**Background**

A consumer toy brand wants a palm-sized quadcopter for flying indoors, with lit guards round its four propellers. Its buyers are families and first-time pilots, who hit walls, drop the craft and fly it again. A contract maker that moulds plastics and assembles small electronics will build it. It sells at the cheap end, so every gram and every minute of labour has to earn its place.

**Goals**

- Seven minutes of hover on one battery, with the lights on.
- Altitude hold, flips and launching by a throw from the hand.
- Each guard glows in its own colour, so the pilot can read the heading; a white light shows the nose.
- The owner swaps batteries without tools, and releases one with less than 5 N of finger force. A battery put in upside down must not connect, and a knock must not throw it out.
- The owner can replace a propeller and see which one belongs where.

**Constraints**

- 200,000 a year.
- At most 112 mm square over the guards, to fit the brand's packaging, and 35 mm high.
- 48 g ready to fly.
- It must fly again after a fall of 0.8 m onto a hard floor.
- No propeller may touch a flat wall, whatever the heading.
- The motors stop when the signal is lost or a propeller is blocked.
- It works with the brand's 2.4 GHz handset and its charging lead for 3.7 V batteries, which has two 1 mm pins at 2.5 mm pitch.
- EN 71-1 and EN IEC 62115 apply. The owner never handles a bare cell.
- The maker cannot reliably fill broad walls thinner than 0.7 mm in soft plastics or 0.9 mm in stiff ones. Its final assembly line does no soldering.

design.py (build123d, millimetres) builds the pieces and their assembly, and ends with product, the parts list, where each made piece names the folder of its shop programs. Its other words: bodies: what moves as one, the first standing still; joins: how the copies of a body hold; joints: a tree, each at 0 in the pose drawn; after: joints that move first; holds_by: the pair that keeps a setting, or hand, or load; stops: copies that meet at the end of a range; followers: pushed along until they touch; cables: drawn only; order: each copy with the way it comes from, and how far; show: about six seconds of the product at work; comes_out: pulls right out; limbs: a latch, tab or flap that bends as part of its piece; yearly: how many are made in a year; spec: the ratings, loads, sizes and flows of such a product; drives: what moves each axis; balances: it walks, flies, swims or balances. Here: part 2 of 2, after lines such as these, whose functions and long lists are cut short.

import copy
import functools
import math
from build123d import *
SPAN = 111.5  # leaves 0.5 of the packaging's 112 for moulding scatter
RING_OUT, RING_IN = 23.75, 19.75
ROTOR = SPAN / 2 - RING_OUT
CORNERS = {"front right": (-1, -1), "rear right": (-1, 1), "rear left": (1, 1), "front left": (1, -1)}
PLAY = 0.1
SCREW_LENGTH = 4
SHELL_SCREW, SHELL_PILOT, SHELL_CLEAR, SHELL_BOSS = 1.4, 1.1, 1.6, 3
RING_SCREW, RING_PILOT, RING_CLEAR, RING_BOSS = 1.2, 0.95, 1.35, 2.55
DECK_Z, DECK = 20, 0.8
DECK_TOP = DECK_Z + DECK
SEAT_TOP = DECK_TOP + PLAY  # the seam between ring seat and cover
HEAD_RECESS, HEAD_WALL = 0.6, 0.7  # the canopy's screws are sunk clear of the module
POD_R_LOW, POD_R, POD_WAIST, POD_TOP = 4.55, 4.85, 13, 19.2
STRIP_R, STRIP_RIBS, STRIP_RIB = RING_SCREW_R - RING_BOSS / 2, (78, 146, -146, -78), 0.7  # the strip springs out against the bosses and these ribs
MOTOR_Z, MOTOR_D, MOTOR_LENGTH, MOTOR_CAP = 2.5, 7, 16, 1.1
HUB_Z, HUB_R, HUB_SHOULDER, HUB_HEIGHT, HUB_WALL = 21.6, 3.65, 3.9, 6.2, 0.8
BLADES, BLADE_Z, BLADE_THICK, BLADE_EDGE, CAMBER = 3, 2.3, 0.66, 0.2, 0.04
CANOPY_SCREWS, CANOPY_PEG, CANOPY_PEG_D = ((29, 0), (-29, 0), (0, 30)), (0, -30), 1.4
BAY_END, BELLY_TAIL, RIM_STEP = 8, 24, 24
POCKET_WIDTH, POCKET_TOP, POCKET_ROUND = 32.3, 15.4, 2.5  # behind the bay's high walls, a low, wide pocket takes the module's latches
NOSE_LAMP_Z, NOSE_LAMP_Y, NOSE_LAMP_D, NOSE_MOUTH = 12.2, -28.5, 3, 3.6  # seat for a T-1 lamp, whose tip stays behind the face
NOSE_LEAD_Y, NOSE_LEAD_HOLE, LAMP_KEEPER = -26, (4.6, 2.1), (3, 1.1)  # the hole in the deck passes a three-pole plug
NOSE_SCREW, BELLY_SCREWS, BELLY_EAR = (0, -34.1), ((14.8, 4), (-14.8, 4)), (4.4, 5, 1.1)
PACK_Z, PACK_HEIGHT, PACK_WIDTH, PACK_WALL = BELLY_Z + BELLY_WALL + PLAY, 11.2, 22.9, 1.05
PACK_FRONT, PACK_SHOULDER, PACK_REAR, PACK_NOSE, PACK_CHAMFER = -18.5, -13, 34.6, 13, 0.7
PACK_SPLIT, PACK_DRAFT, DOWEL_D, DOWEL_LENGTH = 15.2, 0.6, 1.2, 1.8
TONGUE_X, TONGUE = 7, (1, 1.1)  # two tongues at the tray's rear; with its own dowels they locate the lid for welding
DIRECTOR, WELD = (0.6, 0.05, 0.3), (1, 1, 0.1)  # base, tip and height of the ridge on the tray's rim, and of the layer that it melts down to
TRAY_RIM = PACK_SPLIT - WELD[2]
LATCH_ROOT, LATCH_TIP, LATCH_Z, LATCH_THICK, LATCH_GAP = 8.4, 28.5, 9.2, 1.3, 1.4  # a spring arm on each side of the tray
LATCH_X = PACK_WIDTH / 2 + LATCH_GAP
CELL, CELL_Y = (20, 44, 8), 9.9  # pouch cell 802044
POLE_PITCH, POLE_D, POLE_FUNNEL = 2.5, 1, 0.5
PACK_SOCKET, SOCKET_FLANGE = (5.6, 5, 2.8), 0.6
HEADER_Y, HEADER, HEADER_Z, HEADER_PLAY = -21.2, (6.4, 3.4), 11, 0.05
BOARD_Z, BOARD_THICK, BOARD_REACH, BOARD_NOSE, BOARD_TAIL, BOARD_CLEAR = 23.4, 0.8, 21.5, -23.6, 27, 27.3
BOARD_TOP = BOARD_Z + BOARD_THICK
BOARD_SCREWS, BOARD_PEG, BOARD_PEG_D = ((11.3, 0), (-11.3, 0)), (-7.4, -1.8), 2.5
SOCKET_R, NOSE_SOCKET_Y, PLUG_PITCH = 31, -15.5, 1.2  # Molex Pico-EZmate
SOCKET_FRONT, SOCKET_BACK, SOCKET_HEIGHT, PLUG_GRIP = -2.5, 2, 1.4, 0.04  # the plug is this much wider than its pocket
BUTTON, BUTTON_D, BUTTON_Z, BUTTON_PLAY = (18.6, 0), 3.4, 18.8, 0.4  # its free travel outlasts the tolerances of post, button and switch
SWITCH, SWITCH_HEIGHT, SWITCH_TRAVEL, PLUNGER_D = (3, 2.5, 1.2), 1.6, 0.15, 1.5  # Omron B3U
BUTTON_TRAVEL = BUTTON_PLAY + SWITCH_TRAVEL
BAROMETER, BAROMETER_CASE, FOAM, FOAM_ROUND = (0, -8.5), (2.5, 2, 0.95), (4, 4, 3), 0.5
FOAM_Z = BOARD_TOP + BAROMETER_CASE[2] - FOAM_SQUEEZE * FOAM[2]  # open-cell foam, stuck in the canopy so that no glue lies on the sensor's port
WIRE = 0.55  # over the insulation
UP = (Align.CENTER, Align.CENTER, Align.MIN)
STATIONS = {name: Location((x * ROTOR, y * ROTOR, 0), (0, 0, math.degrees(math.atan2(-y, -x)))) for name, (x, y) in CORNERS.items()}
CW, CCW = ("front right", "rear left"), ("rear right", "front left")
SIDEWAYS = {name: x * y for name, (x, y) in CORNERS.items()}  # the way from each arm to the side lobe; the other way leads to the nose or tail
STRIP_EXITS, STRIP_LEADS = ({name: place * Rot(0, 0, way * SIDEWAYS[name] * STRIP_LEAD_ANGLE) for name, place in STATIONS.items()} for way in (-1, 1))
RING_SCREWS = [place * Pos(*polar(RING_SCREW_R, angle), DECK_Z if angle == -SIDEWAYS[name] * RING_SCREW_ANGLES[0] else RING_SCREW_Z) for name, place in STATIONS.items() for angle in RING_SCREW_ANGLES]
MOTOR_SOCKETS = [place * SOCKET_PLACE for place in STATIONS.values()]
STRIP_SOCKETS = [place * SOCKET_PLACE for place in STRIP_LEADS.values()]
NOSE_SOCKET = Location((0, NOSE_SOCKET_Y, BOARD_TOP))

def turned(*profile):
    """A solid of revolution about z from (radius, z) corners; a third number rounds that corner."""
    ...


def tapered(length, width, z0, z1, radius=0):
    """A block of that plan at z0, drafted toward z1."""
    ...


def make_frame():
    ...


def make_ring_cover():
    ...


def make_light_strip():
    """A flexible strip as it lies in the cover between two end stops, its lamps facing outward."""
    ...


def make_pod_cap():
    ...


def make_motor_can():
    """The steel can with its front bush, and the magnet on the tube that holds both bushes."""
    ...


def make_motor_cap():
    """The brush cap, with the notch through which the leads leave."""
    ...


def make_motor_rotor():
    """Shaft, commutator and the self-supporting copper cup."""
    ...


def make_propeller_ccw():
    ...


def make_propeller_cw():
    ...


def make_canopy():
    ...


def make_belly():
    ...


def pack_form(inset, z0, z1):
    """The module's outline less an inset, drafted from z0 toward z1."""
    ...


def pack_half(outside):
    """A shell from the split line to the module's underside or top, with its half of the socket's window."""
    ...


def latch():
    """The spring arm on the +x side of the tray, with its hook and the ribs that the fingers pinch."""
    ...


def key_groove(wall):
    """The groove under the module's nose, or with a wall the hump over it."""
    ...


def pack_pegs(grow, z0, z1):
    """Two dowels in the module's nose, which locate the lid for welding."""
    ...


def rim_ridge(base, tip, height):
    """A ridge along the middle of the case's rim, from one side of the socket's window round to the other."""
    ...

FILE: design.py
def tray_with(ridge):
    with BuildPart() as hump:
        add(key_groove(PACK_WALL))
        add(pack_form(PACK_WALL / 2, PACK_SPLIT, PACK_Z + PACK_WALL / 2), mode=Mode.INTERSECT)
    with BuildPart() as tray:
        add(pack_half(PACK_Z))
        add([latch(), latch().mirror(Plane.YZ)])
        add(hump.part)
        add(key_groove(0), mode=Mode.SUBTRACT)
        add(pack_pegs(2.3, PACK_Z + PACK_WALL / 2, PACK_SPLIT))
        add(pack_pegs(PLAY, PACK_SPLIT, PACK_Z + PACK_WALL), mode=Mode.SUBTRACT)
        split(bisect_by=Plane.XY.offset(TRAY_RIM), keep=Keep.BOTTOM)
        with Locations([(side * TONGUE_X, PACK_REAR - PACK_WALL - (TONGUE[1] + PLAY) / 2) for side in (-1, 1)]):
            add(tapered(TONGUE[0] + 3 * PLAY, TONGUE[1] + 6 * PLAY, PACK_Z + PACK_WALL / 2, TRAY_RIM))
            add(tapered(*TONGUE, TRAY_RIM, PACK_SPLIT + DOWEL_LENGTH))
        add(ridge)
    return tray.part


@functools.cache
def make_battery_tray():
    """As welded. It leaves the mould with the energy director in place of the welded layer."""
    return tray_with(rim_ridge(*WELD))


@functools.cache
def make_battery_lid():
    with BuildPart() as lid:
        add(pack_half(PACK_Z + PACK_HEIGHT))
        add(pack_pegs(0.7, PACK_Z + PACK_HEIGHT - PACK_WALL / 2, PACK_SPLIT))
        add(pack_pegs(0, PACK_SPLIT, PACK_SPLIT - DOWEL_LENGTH))
    return lid.part


def make_cell():
    with BuildPart() as cell:
        Box(*CELL, align=UP)
        fillet(cell.edges().filter_by(Axis.Y), 1.5)
    return cell.part


def make_battery_socket():
    """Origin: the middle of the waist's front, which lies in the module's front wall."""
    width, length, height = PACK_SOCKET
    with BuildPart() as socket:
        with Locations((0, -SOCKET_FLANGE - PLAY / 2, 0)):
            Box(width, length, height, align=(Align.CENTER, Align.MIN, Align.CENTER))
        with Locations((0, -(SOCKET_FLANGE + PLAY) / 2, 0), (0, PACK_WALL + SOCKET_FLANGE / 2 + PLAY, 0)):
            Box(width + 1.2, SOCKET_FLANGE, height + 1)
        with Locations([(side * POLE_PITCH / 2, 0, 0) for side in (-1, 1)]):
            Cylinder(POLE_D / 2 + 0.02, 2 * (length - 1.4), rotation=(90, 0, 0), mode=Mode.SUBTRACT)
            with Locations((0, -SOCKET_FLANGE - PLAY / 2, 0)):
                Cone(POLE_D / 2 + POLE_FUNNEL, POLE_D / 2 - 0.1, POLE_FUNNEL + 0.1, rotation=(-90, 0, 0), align=UP, mode=Mode.SUBTRACT)
    return socket.part


def make_battery_header():
    """Origin: the board's underside, between the two legs."""
    drop = BOARD_Z - PACK_SPLIT
    with BuildPart() as header:
        with Locations((0, 0, HEADER_Z - BOARD_Z)):
            Box(*HEADER, BOARD_Z - HEADER_Z, align=UP)
        chamfer(header.faces().sort_by(Axis.Z)[0].edges(), 0.3)
        with Locations([(side * POLE_PITCH / 2, 0, 0) for side in (-1, 1)]):
            Cylinder(POLE_D / 2, BOARD_THICK + 0.4, align=UP)
            with Locations((0, HEADER[1] / 2, -drop)):
                Cylinder(POLE_D / 2, PACK_SOCKET[1] - 1, rotation=(-90, 0, 0), align=UP)
    return header.part


# ---------------------------------------------------------------- electrics and screws


def board_outline():
    with BuildSketch() as outline:
        with Locations((0, BOARD_NOSE)):
            Rectangle(2 * BOARD_REACH, BOARD_TAIL - BOARD_NOSE, align=(Align.CENTER, Align.MIN))
        with GridLocations(2 * ROTOR, 2 * ROTOR, 2, 2):
            Circle(BOARD_CLEAR, mode=Mode.SUBTRACT)
        fillet(outline.vertices(), 1)
    return outline.sketch


def make_flight_board():
    with BuildPart() as board:
        extrude(board_outline(), amount=BOARD_THICK, dir=(0, 0, 1))
        with Locations(*BOARD_SCREWS):
            Hole(SHELL_CLEAR / 2)
        with Locations(BOARD_PEG):
            Hole(BOARD_PEG_D / 2 + PLAY)
        with Locations([(side * POLE_PITCH / 2, HEADER_Y) for side in (-1, 1)]):
            Hole(POLE_D / 2 + PLAY)
    return board.part


def plug_body(poles, grip=PLUG_GRIP):
    """A low plug with its key; the wires leave toward -y."""
    with BuildPart() as plug:
        with Locations((0, SOCKET_FRONT + 0.4, 0.25)):
            Box(poles * PLUG_PITCH + 0.6 + grip, 3.4, SOCKET_HEIGHT - 0.15, align=(Align.CENTER, Align.MIN, Align.MIN))
            with Locations((PLUG_PITCH / 2, 3.4, 0)):
                Box(0.6, 0.6, SOCKET_HEIGHT - 0.15, align=UP)
    return plug.part


def socket_body(poles):
    with BuildPart() as socket:
        with Locations((0, SOCKET_FRONT, 0)):
            Box(poles * PLUG_PITCH + 1.8, SOCKET_BACK - SOCKET_FRONT, SOCKET_HEIGHT, align=(Align.CENTER, Align.MIN, Align.MIN))
        add(plug_body(poles, 0), mode=Mode.SUBTRACT)
        with Locations((0, SOCKET_FRONT, 0.45)):
            Box(poles * PLUG_PITCH - 0.2, 1, SOCKET_HEIGHT, align=UP, mode=Mode.SUBTRACT)
    return socket.part


def make_power_socket():
    return socket_body(2)


def make_power_plug():
    return plug_body(2)


def make_strip_socket():
    return socket_body(3)


def make_strip_plug():
    return plug_body(3)


def make_switch():
    with BuildPart() as switch:
        Box(*SWITCH, align=UP)
        with Locations((0, 0, SWITCH[2] / 2)):
            Cylinder(PLUNGER_D / 2 + 0.03, SWITCH[2], align=UP, mode=Mode.SUBTRACT)
    return switch.part


def make_switch_plunger():
    low = SWITCH[2] / 2 + SWITCH_TRAVEL
    return turned((0, low), (PLUNGER_D / 2, low), (PLUNGER_D / 2, SWITCH_HEIGHT), (0, SWITCH_HEIGHT))


def make_power_button():
    r, top = BUTTON_D / 2, BOARD_Z - SWITCH_HEIGHT - BUTTON_PLAY - BUTTON_Z
    shoulder = DECK_TOP - BUTTON_Z
    return turned((0, 0), (r - 0.03, 0, 0.5), (r, shoulder), (r + 0.7, shoulder), (r + 0.7, top), (0, top))


def make_barometer():
    with BuildPart() as barometer:
        Box(*BAROMETER_CASE, align=UP)
    return barometer.part


def make_barometer_foam():
    with BuildPart() as foam:
        with BuildSketch():
            RectangleRounded(*FOAM[:2], FOAM_ROUND)
        extrude(amount=FOAM[2])
    return foam.part


def make_nose_lamp():
    r = NOSE_LAMP_D / 2
    with BuildPart() as lamp:
        add(turned((0, 0), (r + 0.4, 0), (r + 0.4, 1), (r, 1), (r, 5.16, r - 0.01), (0, 5.16)))
        with GridLocations(2.5, 0, 2, 1):
            Box(0.5, 0.5, 4, align=(Align.CENTER, Align.CENTER, Align.MAX))
    return lamp.part


def tapping_screw(d):
    head, high = 0.95 * d, 0.83 * d
    with BuildPart() as screw:
        add(turned((0, -SCREW_LENGTH), (0.1 * d, -SCREW_LENGTH), (d / 2, 0.8 * d - SCREW_LENGTH), (d / 2, 0), (head, 0), (head, high, high / 2), (0, high)))
        with Locations((0, 0, high)):
            Box(d, d / 4, high, mode=Mode.SUBTRACT)
            Box(d / 4, d, high, mode=Mode.SUBTRACT)
    return screw.part


def make_shell_screw():
    return tapping_screw(SHELL_SCREW)


def make_ring_screw():
    return tapping_screw(RING_SCREW)


FLIP = Rot(180, 0, 0)

if __name__ == "__main__":
    cover, strip, pod_cap = make_ring_cover(), make_light_strip(), make_pod_cap()
    can, cap, rotor = make_motor_can(), make_motor_cap(), make_motor_rotor()
    power_socket, power_plug, strip_socket, strip_plug = make_power_socket(), make_power_plug(), make_strip_socket(), make_strip_plug()
    shell_screw, ring_screw = make_shell_screw(), make_ring_screw()
    motor_at, hub_at = Pos(0, 0, MOTOR_Z), Pos(0, 0, HUB_Z) * Rot(0, 0, 180 / BLADES)
    assembly = Compound(children=[
        Location() * make_frame(),  # Frame-1
        Location() * make_canopy(),  # Canopy-1
        Location() * make_belly(),  # Belly-1
        *[place * cover for place in STATIONS.values()],  # Ring cover
        STATIONS["front right"] * strip,  # Front right LED strip-1
        STATIONS["rear right"] * strip,  # Rear right LED strip-1
        STATIONS["rear left"] * strip,  # Rear left LED strip-1
        STATIONS["front left"] * strip,  # Front left LED strip-1
        *[place * pod_cap for place in STATIONS.values()],  # Pod cap
        *[STATIONS[name] * motor_at * can for name in CW],  # CW motor can
        *[STATIONS[name] * motor_at * cap for name in CW],  # CW motor cap
        *[STATIONS[name] * motor_at * rotor for name in CW],  # CW motor rotor
        *[STATIONS[name] * hub_at * make_propeller_cw() for name in CW],  # CW propeller
        *[STATIONS[name] * motor_at * can for name in CCW],  # CCW motor can
        *[STATIONS[name] * motor_at * cap for name in CCW],  # CCW motor cap
        *[STATIONS[name] * motor_at * rotor for name in CCW],  # CCW motor rotor
        *[STATIONS[name] * hub_at * make_propeller_ccw() for name in CCW],  # CCW propeller
        Location((0, NOSE_LAMP_Y, NOSE_LAMP_Z), (90, 0, 0)) * make_nose_lamp(),  # Nose lamp-1
        Location((0, 0, BOARD_Z)) * make_flight_board(),  # Flight board-1
        *[place * power_socket for place in MOTOR_SOCKETS],  # Power socket
        *[place * power_plug for place in MOTOR_SOCKETS],  # Power plug
        *[place * strip_socket for place in (*STRIP_SOCKETS, NOSE_SOCKET)],  # Strip socket
        *[place * strip_plug for place in (*STRIP_SOCKETS, NOSE_SOCKET)],  # Strip plug
        Location((0, HEADER_Y, BOARD_Z)) * make_battery_header(),  # Battery header-1
        Location((*BAROMETER, BOARD_TOP)) * make_barometer(),  # Barometer-1
        Location((*BAROMETER, FOAM_Z)) * make_barometer_foam(),  # Barometer foam-1
        Location((*BUTTON, BOARD_Z)) * FLIP * make_switch(),  # Power switch-1
        Location((*BUTTON, BOARD_Z)) * FLIP * make_switch_plunger(),  # Switch plunger-1
        Location((*BUTTON, BUTTON_Z)) * make_power_button(),  # Power button-1
        Location() * make_battery_tray(),  # Battery tray-1
        Location() * make_battery_lid(),  # Battery lid-1
        Location((0, CELL_Y, PACK_Z + PACK_WALL)) * make_cell(),  # Cell-1
        Location((0, PACK_FRONT, PACK_SPLIT)) * make_battery_socket(),  # Battery socket-1
        *[place * FLIP * ring_screw for place in RING_SCREWS],  # Ring screw
        *[Pos(*place, DECK_Z - BELLY_EAR[2]) * FLIP * shell_screw for place in BELLY_SCREWS],  # Belly screw
        Pos(*NOSE_SCREW, DECK_TOP) * shell_screw,  # Belly screw-3
        *[Pos(*place, BOARD_TOP) * shell_screw for place in BOARD_SCREWS],  # Board screw
        *[Pos(*place, DECK_Z + HEAD_RECESS) * FLIP * shell_screw for place in CANOPY_SCREWS],  # Canopy screw
    ])


def copies(piece, count):
    return [f"{piece}-{k + 1}" for k in range(count)]


def lead(place, d, colour, *way, body="airframe"):
    """A wire through (x, y, z, direction) points, given in the coordinates of 'place'."""
    turn = Location((0, 0, 0), place.orientation)
    return {"d": d, "finish": f"{colour} plastic", "through": [[body, list((place * Pos(x, y, z)).position), list((turn * Pos(heading)).position)] for x, y, z, heading in way]}


ALONG, RISING = (1, 0, 0), (0, 0, 1)
PLUG_Z, PLUG_R, BEND = BOARD_TOP + 0.9, SOCKET_R + SOCKET_FRONT + 0.4, 1.8
RISER_R, DUCT_R, TUNNEL_Z, NOTCH_Z = BOARD_CLEAR - 1, 4.6, DECK_Z - 0.6, SEAT_TOP + 0.6
LOOP_R, LOOP_HALF = 30.2, 4.5  # each strip's lead, 32 long, lies in a slack loop under the board


def into_plug(y):
    return (RISER_R, y, PLUG_Z - BEND, RISING), (RISER_R + BEND, y, PLUG_Z, ALONG), (PLUG_R, y, PLUG_Z, ALONG)


def motor_lead(name, side, colour):
    y, low = side * (WIRE / 2 + 0.02), MOTOR_Z + 0.4
    return lead(STATIONS[name], WIRE, colour, (MOTOR_D / 2 - 1.5, y, low, ALONG), (DUCT_R - BEND, y, low, ALONG), (DUCT_R, y, low + BEND, RISING), (DUCT_R, y, POD_WAIST, RISING),
                (7, y, 16.5, (1, 0, 0.5)), (RING_IN - 2, y, TUNNEL_Z, ALONG), (RISER_R - BEND - 0.2, y, TUNNEL_Z, ALONG), (RISER_R, y, TUNNEL_Z + BEND + 0.2, RISING), *into_plug(side * PLUG_PITCH / 2))


def strip_lead(name, pole, colour):
    """From the strip, across the deck behind the motor's leads, and up round the board's edge into the plug."""
    y, side, turn = pole * PLUG_PITCH, SIDEWAYS[name], RISER_R - 0.5 + BEND
    across = LOOP_R + pole * side * (WIRE + 0.05)
    legs = (lead(STRIP_EXITS[name], WIRE, colour, (STRIP_R, -y, NOTCH_Z, ALONG), (turn, -y, NOTCH_Z, ALONG)),
            lead(STATIONS[name], WIRE, colour, *[(across, end * side * LOOP_HALF, NOTCH_Z, (0, side, 0)) for end in (-1, 1)]),
            lead(STRIP_LEADS[name], WIRE, colour, (turn, y, NOTCH_Z, (-1, 0, 0)), (turn - BEND, y, NOTCH_Z + BEND, RISING), (turn, y, PLUG_Z, ALONG), (PLUG_R, y, PLUG_Z, ALONG)))
    return {**legs[0], "through": [point for leg in legs for point in leg["through"]]}


def nose_lead(side, colour):
    """From a leg of the lamp, up through the deck, to the plug's middle pole or its last."""
    x, back = (side + 1) * PLUG_PITCH / 2, (0, 1, 0)
    return lead(Location(), WIRE, colour, (side * 1.25, NOSE_LEAD_Y, NOSE_LAMP_Z + 0.25, RISING), (x, NOSE_LEAD_Y, DECK_Z, RISING), (x, NOSE_LEAD_Y, PLUG_Z - BEND, RISING),
                (x, NOSE_LEAD_Y + BEND, PLUG_Z, back), (x, NOSE_SOCKET_Y + SOCKET_FRONT + 0.4, PLUG_Z, back))


def cell_lead(side, colour):
    ends = CELL_Y - CELL[1] / 2, PACK_FRONT - SOCKET_FLANGE + PACK_SOCKET[1]
    return lead(Location(), 1.2, colour, *[(side * POLE_PITCH / 2, y, PACK_SPLIT, (0, -1, 0)) for y in ends], body="battery")


# Each rotor with its hand and the number of its copies
ROTORS = [(name, hand, k + 1) for hand, names in (("CW", CW), ("CCW", CCW)) for k, name in enumerate(names)]
MOTORS = {hand: f"coreless brushed DC motor 716, 7 x 16 mm, shaft 0.8 x 8 mm, 3.7 V, 17000 rpm/V, 0.65 ohm, side leads, {hand}" for hand in ("CW", "CCW")}
LEAD_COLOURS = {"CW": ("white", "black"), "CCW": ("red", "blue")}
GLOW = {"front right": "#2a48ff", "rear right": "#ff2a3c", "rear left": "#ff9a10", "front left": "#18f060"}
TACT_SWITCH = "tact switch Omron B3U-1000P, 12 V 50 mA"
LATCHES, LATCH_ANGLE = {"left latch": 1, "right latch": -1}, 5
BELOW, ABOVE = [0, 0, -1], [0, 0, 1]

product = {
    "name": "Mini quadcopter with four lit propeller guards",
    "yearly": 200000,
    "pieces": {
        "Frame": {"folder": "frame", "material": "PP", "finish": "white plastic"},
        "Canopy": {"folder": "canopy", "material": "ABS", "finish": "white plastic"},
        "Belly": {"folder": "belly", "material": "PP", "finish": "white plastic"},
        "Ring cover": {"folder": "ring_cover", "material": "PP", "finish": "frosted clear"},
        "Pod cap": {"folder": "pod_cap", "material": "PP", "finish": "white plastic"},
        "CW propeller": {"folder": "propeller_cw", "material": "PA6", "finish": "white plastic"},
        "CCW propeller": {"folder": "propeller_ccw", "material": "PA6", "finish": "white plastic"},
        "Battery tray": {"folder": "battery_tray", "material": "ABS", "finish": "white plastic"},
        "Battery lid": {"folder": "battery_lid", "material": "ABS", "finish": "white plastic"},
        "Power button": {"folder": "power_button", "material": "ABS", "finish": "white plastic"},
        "Flight board": {"folder": "flight_board", "material": "FR4", "finish": "green plastic"},
        "Barometer foam": {"folder": "barometer_foam", "material": "foam", "finish": "black foam"},
        **{f"{hand} motor {part}": {"bought": motor, "material": material, "finish": finish, "grams": grams} for hand, motor in MOTORS.items()
           for part, material, finish, grams in (("can", "steel", "nickel", 2.5), ("cap", "PA6", "black plastic", 0.2), ("rotor", "copper", "copper", 0.6))},
        **{f"{name.capitalize()} LED strip": {"bought": "flexible LED strip 3 mm wide, 10 addressable RGB LEDs 1515, 3.7 V 0.4 W", "material": "PET", "finish": f"{glow} plastic", "grams": 0.3}
           for name, glow in GLOW.items()},
        "Nose lamp": {"bought": "LED 3", "finish": "white plastic"},
        "Cell": {"bought": "lithium-polymer pouch cell 802044, 3.7 V 500 mAh 25C, with protection board and thermistor", "material": "aluminium", "finish": "aluminium", "grams": 12.7},
        "Battery socket": {"bought": "two-pole battery socket, 2.5 mm pitch, 9 A", "material": "PA6", "finish": "black plastic", "grams": 0.2},
        "Battery header": {"bought": "two-pole right-angle battery header, 2.5 mm pitch, 9 A", "material": "PA6", "finish": "black plastic", "grams": 0.45},
        "Power socket": {"bought": "Molex Pico-EZmate 78171-0002 socket, 2 poles, 3 A", "material": "PA6", "finish": "black plastic", "grams": 0.03},
        "Power plug": {"bought": "Molex Pico-EZmate 78172-0002 plug, 2 poles, 3 A", "material": "PA6", "finish": "ivory plastic", "grams": 0.02},
        "Strip socket": {"bought": "Molex Pico-EZmate 78171-0003 socket, 3 poles", "material": "PA6", "finish": "black plastic", "grams": 0.04},
        "Strip plug": {"bought": "Molex Pico-EZmate 78172-0003 plug, 3 poles", "material": "PA6", "finish": "ivory plastic", "grams": 0.03},
        "Barometer": {"bought": "barometric pressure sensor Bosch BMP280, 3 V", "material": "steel", "finish": "nickel", "grams": 0.01},
        "Power switch": {"bought": TACT_SWITCH, "material": "steel", "finish": "nickel", "grams": 0.02},
        "Switch plunger": {"bought": TACT_SWITCH, "material": "PA6", "finish": "black plastic", "grams": 0.002},
        "Ring screw": {"bought": f"TAPPING {RING_SCREW}x{SCREW_LENGTH}"},
        **{f"{name} screw": {"bought": f"TAPPING {SHELL_SCREW}x{SCREW_LENGTH}"} for name in ("Belly", "Board", "Canopy")},
    },
    "bodies": {
        "airframe": ["Frame-1"],
        **{f"{name} rotor": [f"{hand} motor rotor-{k}", f"{hand} propeller-{k}"] for name, hand, k in ROTORS},
        "battery": ["Battery tray-1", "Battery lid-1", "Cell-1", "Battery socket-1"],
        "button": ["Power button-1"],
        "plunger": ["Switch plunger-1"],
    },
    "joins": [
        *[[f"{hand} motor can-{k}", "Frame-1", "press"] for _, hand, k in ROTORS],
        *[[cap, "Frame-1", "snap"] for cap in copies("Pod cap", 4)],
        *[[f"{hand} motor rotor-{k}", f"{hand} propeller-{k}", "press"] for _, hand, k in ROTORS],
        ["Nose lamp-1", "Belly-1", "press"],  # the fit centres it; its flange and the frame's keeper hold it
        *[[part, "Flight board-1", "solder"] for part in (*copies("Power socket", 4), *copies("Strip socket", 5), "Battery header-1", "Power switch-1", "Barometer-1")],
        *[[plug, socket, "press"] for kind, count in (("Power", 4), ("Strip", 5)) for plug, socket in zip(copies(f"{kind} plug", count), copies(f"{kind} socket", count))],
        ["Barometer foam-1", "Canopy-1", "glue"],  # self-adhesive
        ["Battery lid-1", "Battery tray-1", "weld"],  # ultrasonic, on the energy director that is moulded on the tray's rim
        ["Cell-1", "Battery tray-1", "glue"],
    ],
    "limbs": [{"name": name, "of": "Battery tray-1", "at": [side * (LATCH_X + LATCH_THICK / 2), LATCH_ROOT + LATCH_THICK, PACK_SPLIT], "axis": [0, 0, side], "range": [0, LATCH_ANGLE],
               "box": [[min(side * x for x in (LATCH_X - LATCH_GAP / 2, POCKET_WIDTH / 2)), LATCH_ROOT + LATCH_THICK, LATCH_Z - 1], [max(side * x for x in (LATCH_X - LATCH_GAP / 2, POCKET_WIDTH / 2)), LATCH_TIP + 1, PACK_SPLIT + 1]]}
              for name, side in LATCHES.items()],
    "joints": [
        *[{"name": name, "type": "hinge", "on": "airframe", "moves": f"{name} rotor", "at": [*(ROTOR * s for s in CORNERS[name]), MOTOR_Z + MOTOR_LENGTH], "axis": BELOW if hand == "CW" else ABOVE} for name, hand, _ in ROTORS],
        {"name": "battery slide", "type": "slide", "on": "airframe", "moves": "battery", "at": [0, CELL_Y, PACK_SPLIT], "axis": [0, 1, 0], "range": [0, BELLY_TAIL - PACK_FRONT],
         "comes_out": True, "holds_by": ["left latch", "Belly-1"], "after": {name: LATCH_ANGLE for name in LATCHES}},
        {"name": "power", "type": "slide", "on": "airframe", "moves": "button", "at": [*BUTTON, DECK_Z], "axis": ABOVE, "range": [0, BUTTON_TRAVEL]},
        {"name": "switch", "type": "slide", "on": "airframe", "moves": "plunger", "at": [*BUTTON, BOARD_Z - SWITCH_HEIGHT], "axis": ABOVE, "range": [0, SWITCH_TRAVEL]},
    ],
    "followers": [{"joint": "switch", "between": ["Switch plunger-1", "Power button-1"], "toward": -1}],
    "stops": [{"joint": "battery slide", "at": 0, "between": ["Battery tray-1", "Belly-1"]},
              {"joint": "power", "at": 0, "between": ["Power button-1", "Frame-1"]}, {"joint": "power", "at": BUTTON_TRAVEL, "between": ["Power button-1", "Switch plunger-1"]},
              {"joint": "switch", "at": SWITCH_TRAVEL, "between": ["Switch plunger-1", "Power switch-1"]}],
    # Direct drive at 0.56 mN m an ampere. Hover: 14 g a rotor at 30,800 rpm, 0.60 mN m and 1.16 A. With 3.7 V on its leads: 24 g at 40,500 rpm, 1.1 mN m and 2 A.
    # Rated at 1.3 A; the controller reads each motor's shunt and holds it to 2 A, in starting and on a full cell too.
    "drives": [{"joint": name, "by": [f"{hand} motor can-{k}", f"{hand} motor rotor-{k}"], "rated": 0.00068, "peak": 0.0011, "speed": 40500 * 6, "brake": False} for name, hand, k in ROTORS],
    "balances": True,  # it flies
    # Rails
    #   VBAT  3.7 V from the cell, through the battery socket and header J1 (9 A): 3.9 A in hover, 8.5 A at most
    #         the cell's own board reads its thermistor, and opens on a short circuit, overcharge, deep discharge or heat
    #   VSW   VBAT behind the soft switch Q5, which button SW1 turns on and the controller holds, and the 1 A fuse F1: 0.5 A, for lights and regulator
    #   +3V0  regulator U5, 40 mA: controller U1, radio U2, inertial sensor U3 and barometer U4, all on the board
    # Loads
    #   motors     low-side MOSFETs Q1 to Q4 (5 A), sockets J2 to J5 (3 A); each pair runs up its pod's duct, under its arm and through the deck
    #              shunts R17 to R20 (33 milliohm) give each motor's current to a converter input of U1
    #   strips     VSW, data and ground on sockets J6 to J9; three wires each through the notches in ring cover and canopy
    #   nose lamp  VSW through a resistor on pin 2 of socket J10, ground on pin 3; a pair through the deck's front hole
    #              J10 has the strips' three poles and pin-out, so no light's plug fits a motor's socket, and lights that are swapped come to no harm
    #   stop       by radio, on a lost signal, or when a blocked rotor has drawn 2 A at under half duty for 0.2 s, the controller drops all gates;
    #              with the power off, pull-downs hold them low
    "cables": [
        *[motor_lead(name, side, colour) for name, hand, _ in ROTORS for side, colour in zip((1, -1), LEAD_COLOURS[hand])],
        *[strip_lead(name, pole, colour) for name in CORNERS for pole, colour in ((1, "red"), (0, "green"), (-1, "black"))],
        nose_lead(-1, "red"), nose_lead(1, "black"), cell_lead(-1, "red"), cell_lead(1, "black"),
    ],
    "order": [
        {"put": ["Frame-1"]},
        *[{"put": [f"{hand} motor {part}-{k}" for part in ("can", "cap", "rotor")], "from": ABOVE, "travel": 25} for _, hand, k in ROTORS],
        {"put": copies("Pod cap", 4), "from": ABOVE, "travel": 30},
        *[step for k, name in enumerate(CORNERS, 1) for step in (
            {"group": f"ring {k}", "steps": [{"put": [f"Ring cover-{k}"]}, {"put": [f"{name.capitalize()} LED strip-1"], "from": BELOW, "travel": 8}]},
            {"put": [f"@ring {k}"], "from": ABOVE, "travel": 12})],
        {"put": copies("Ring screw", 16), "from": BELOW, "travel": 8},
        {"group": "belly", "steps": [{"put": ["Belly-1"]}, {"put": ["Nose lamp-1"], "path": [[0, 4.8, 0], [0, 0, 15]]}]},
        {"put": ["@belly"], "from": BELOW, "travel": 25},
        {"put": copies("Belly screw", 2), "from": BELOW, "travel": 18},
        {"put": ["Belly screw-3"], "from": ABOVE, "travel": 10},
        {"put": ["Power button-1"], "from": ABOVE, "travel": 10},
        {"group": "board", "steps": [
            {"put": ["Flight board-1"]},
            {"put": copies("Power socket", 4) + copies("Strip socket", 5) + ["Barometer-1"], "from": ABOVE, "travel": 5},
            {"put": ["Power switch-1", "Switch plunger-1"], "from": BELOW, "travel": 5},
            {"put": ["Battery header-1"], "from": BELOW, "travel": 5}]},
        {"put": ["@board"], "from": ABOVE, "travel": 20},
        {"put": copies("Board screw", 2), "from": ABOVE, "travel": 30},
        {"put": copies("Power plug", 4) + copies("Strip plug", 5), "from": ABOVE, "travel": 30},
        {"group": "canopy", "steps": [{"put": ["Canopy-1"]}, {"put": ["Barometer foam-1"], "from": BELOW, "travel": 12}]},
        {"put": ["@canopy"], "from": ABOVE, "travel": 60},
        {"put": copies("Canopy screw", 3), "from": BELOW, "travel": 15},
        {"put": copies("CW propeller", 2) + copies("CCW propeller", 2), "from": ABOVE, "travel": 22},
        {"group": "battery", "steps": [
            {"put": ["Battery tray-1"]},
            {"put": ["Cell-1", "Battery socket-1"], "from": ABOVE, "travel": 12},
            {"put": ["Battery lid-1"], "from": ABOVE, "travel": 24}]},
        {"put": ["@battery"], "from": [0, 1, 0], "travel": 60},
    ],
    "show": [
        {"move": {"power": BUTTON_TRAVEL}, "seconds": 0.3},
        {"move": {"power": 0}, "light": True, "seconds": 0.5},
        {"move": {name: 360 for name in CORNERS}, "seconds": 1.2},
        {"move": {name: 3600 for name in CORNERS}, "seconds": 4, "steady": True},
    ],
    "spec": {"size": [SPAN, SPAN, None], "grams": 48, "volts": 3.7, "watts": 14.4, "run_hours": 7 / 60},
}
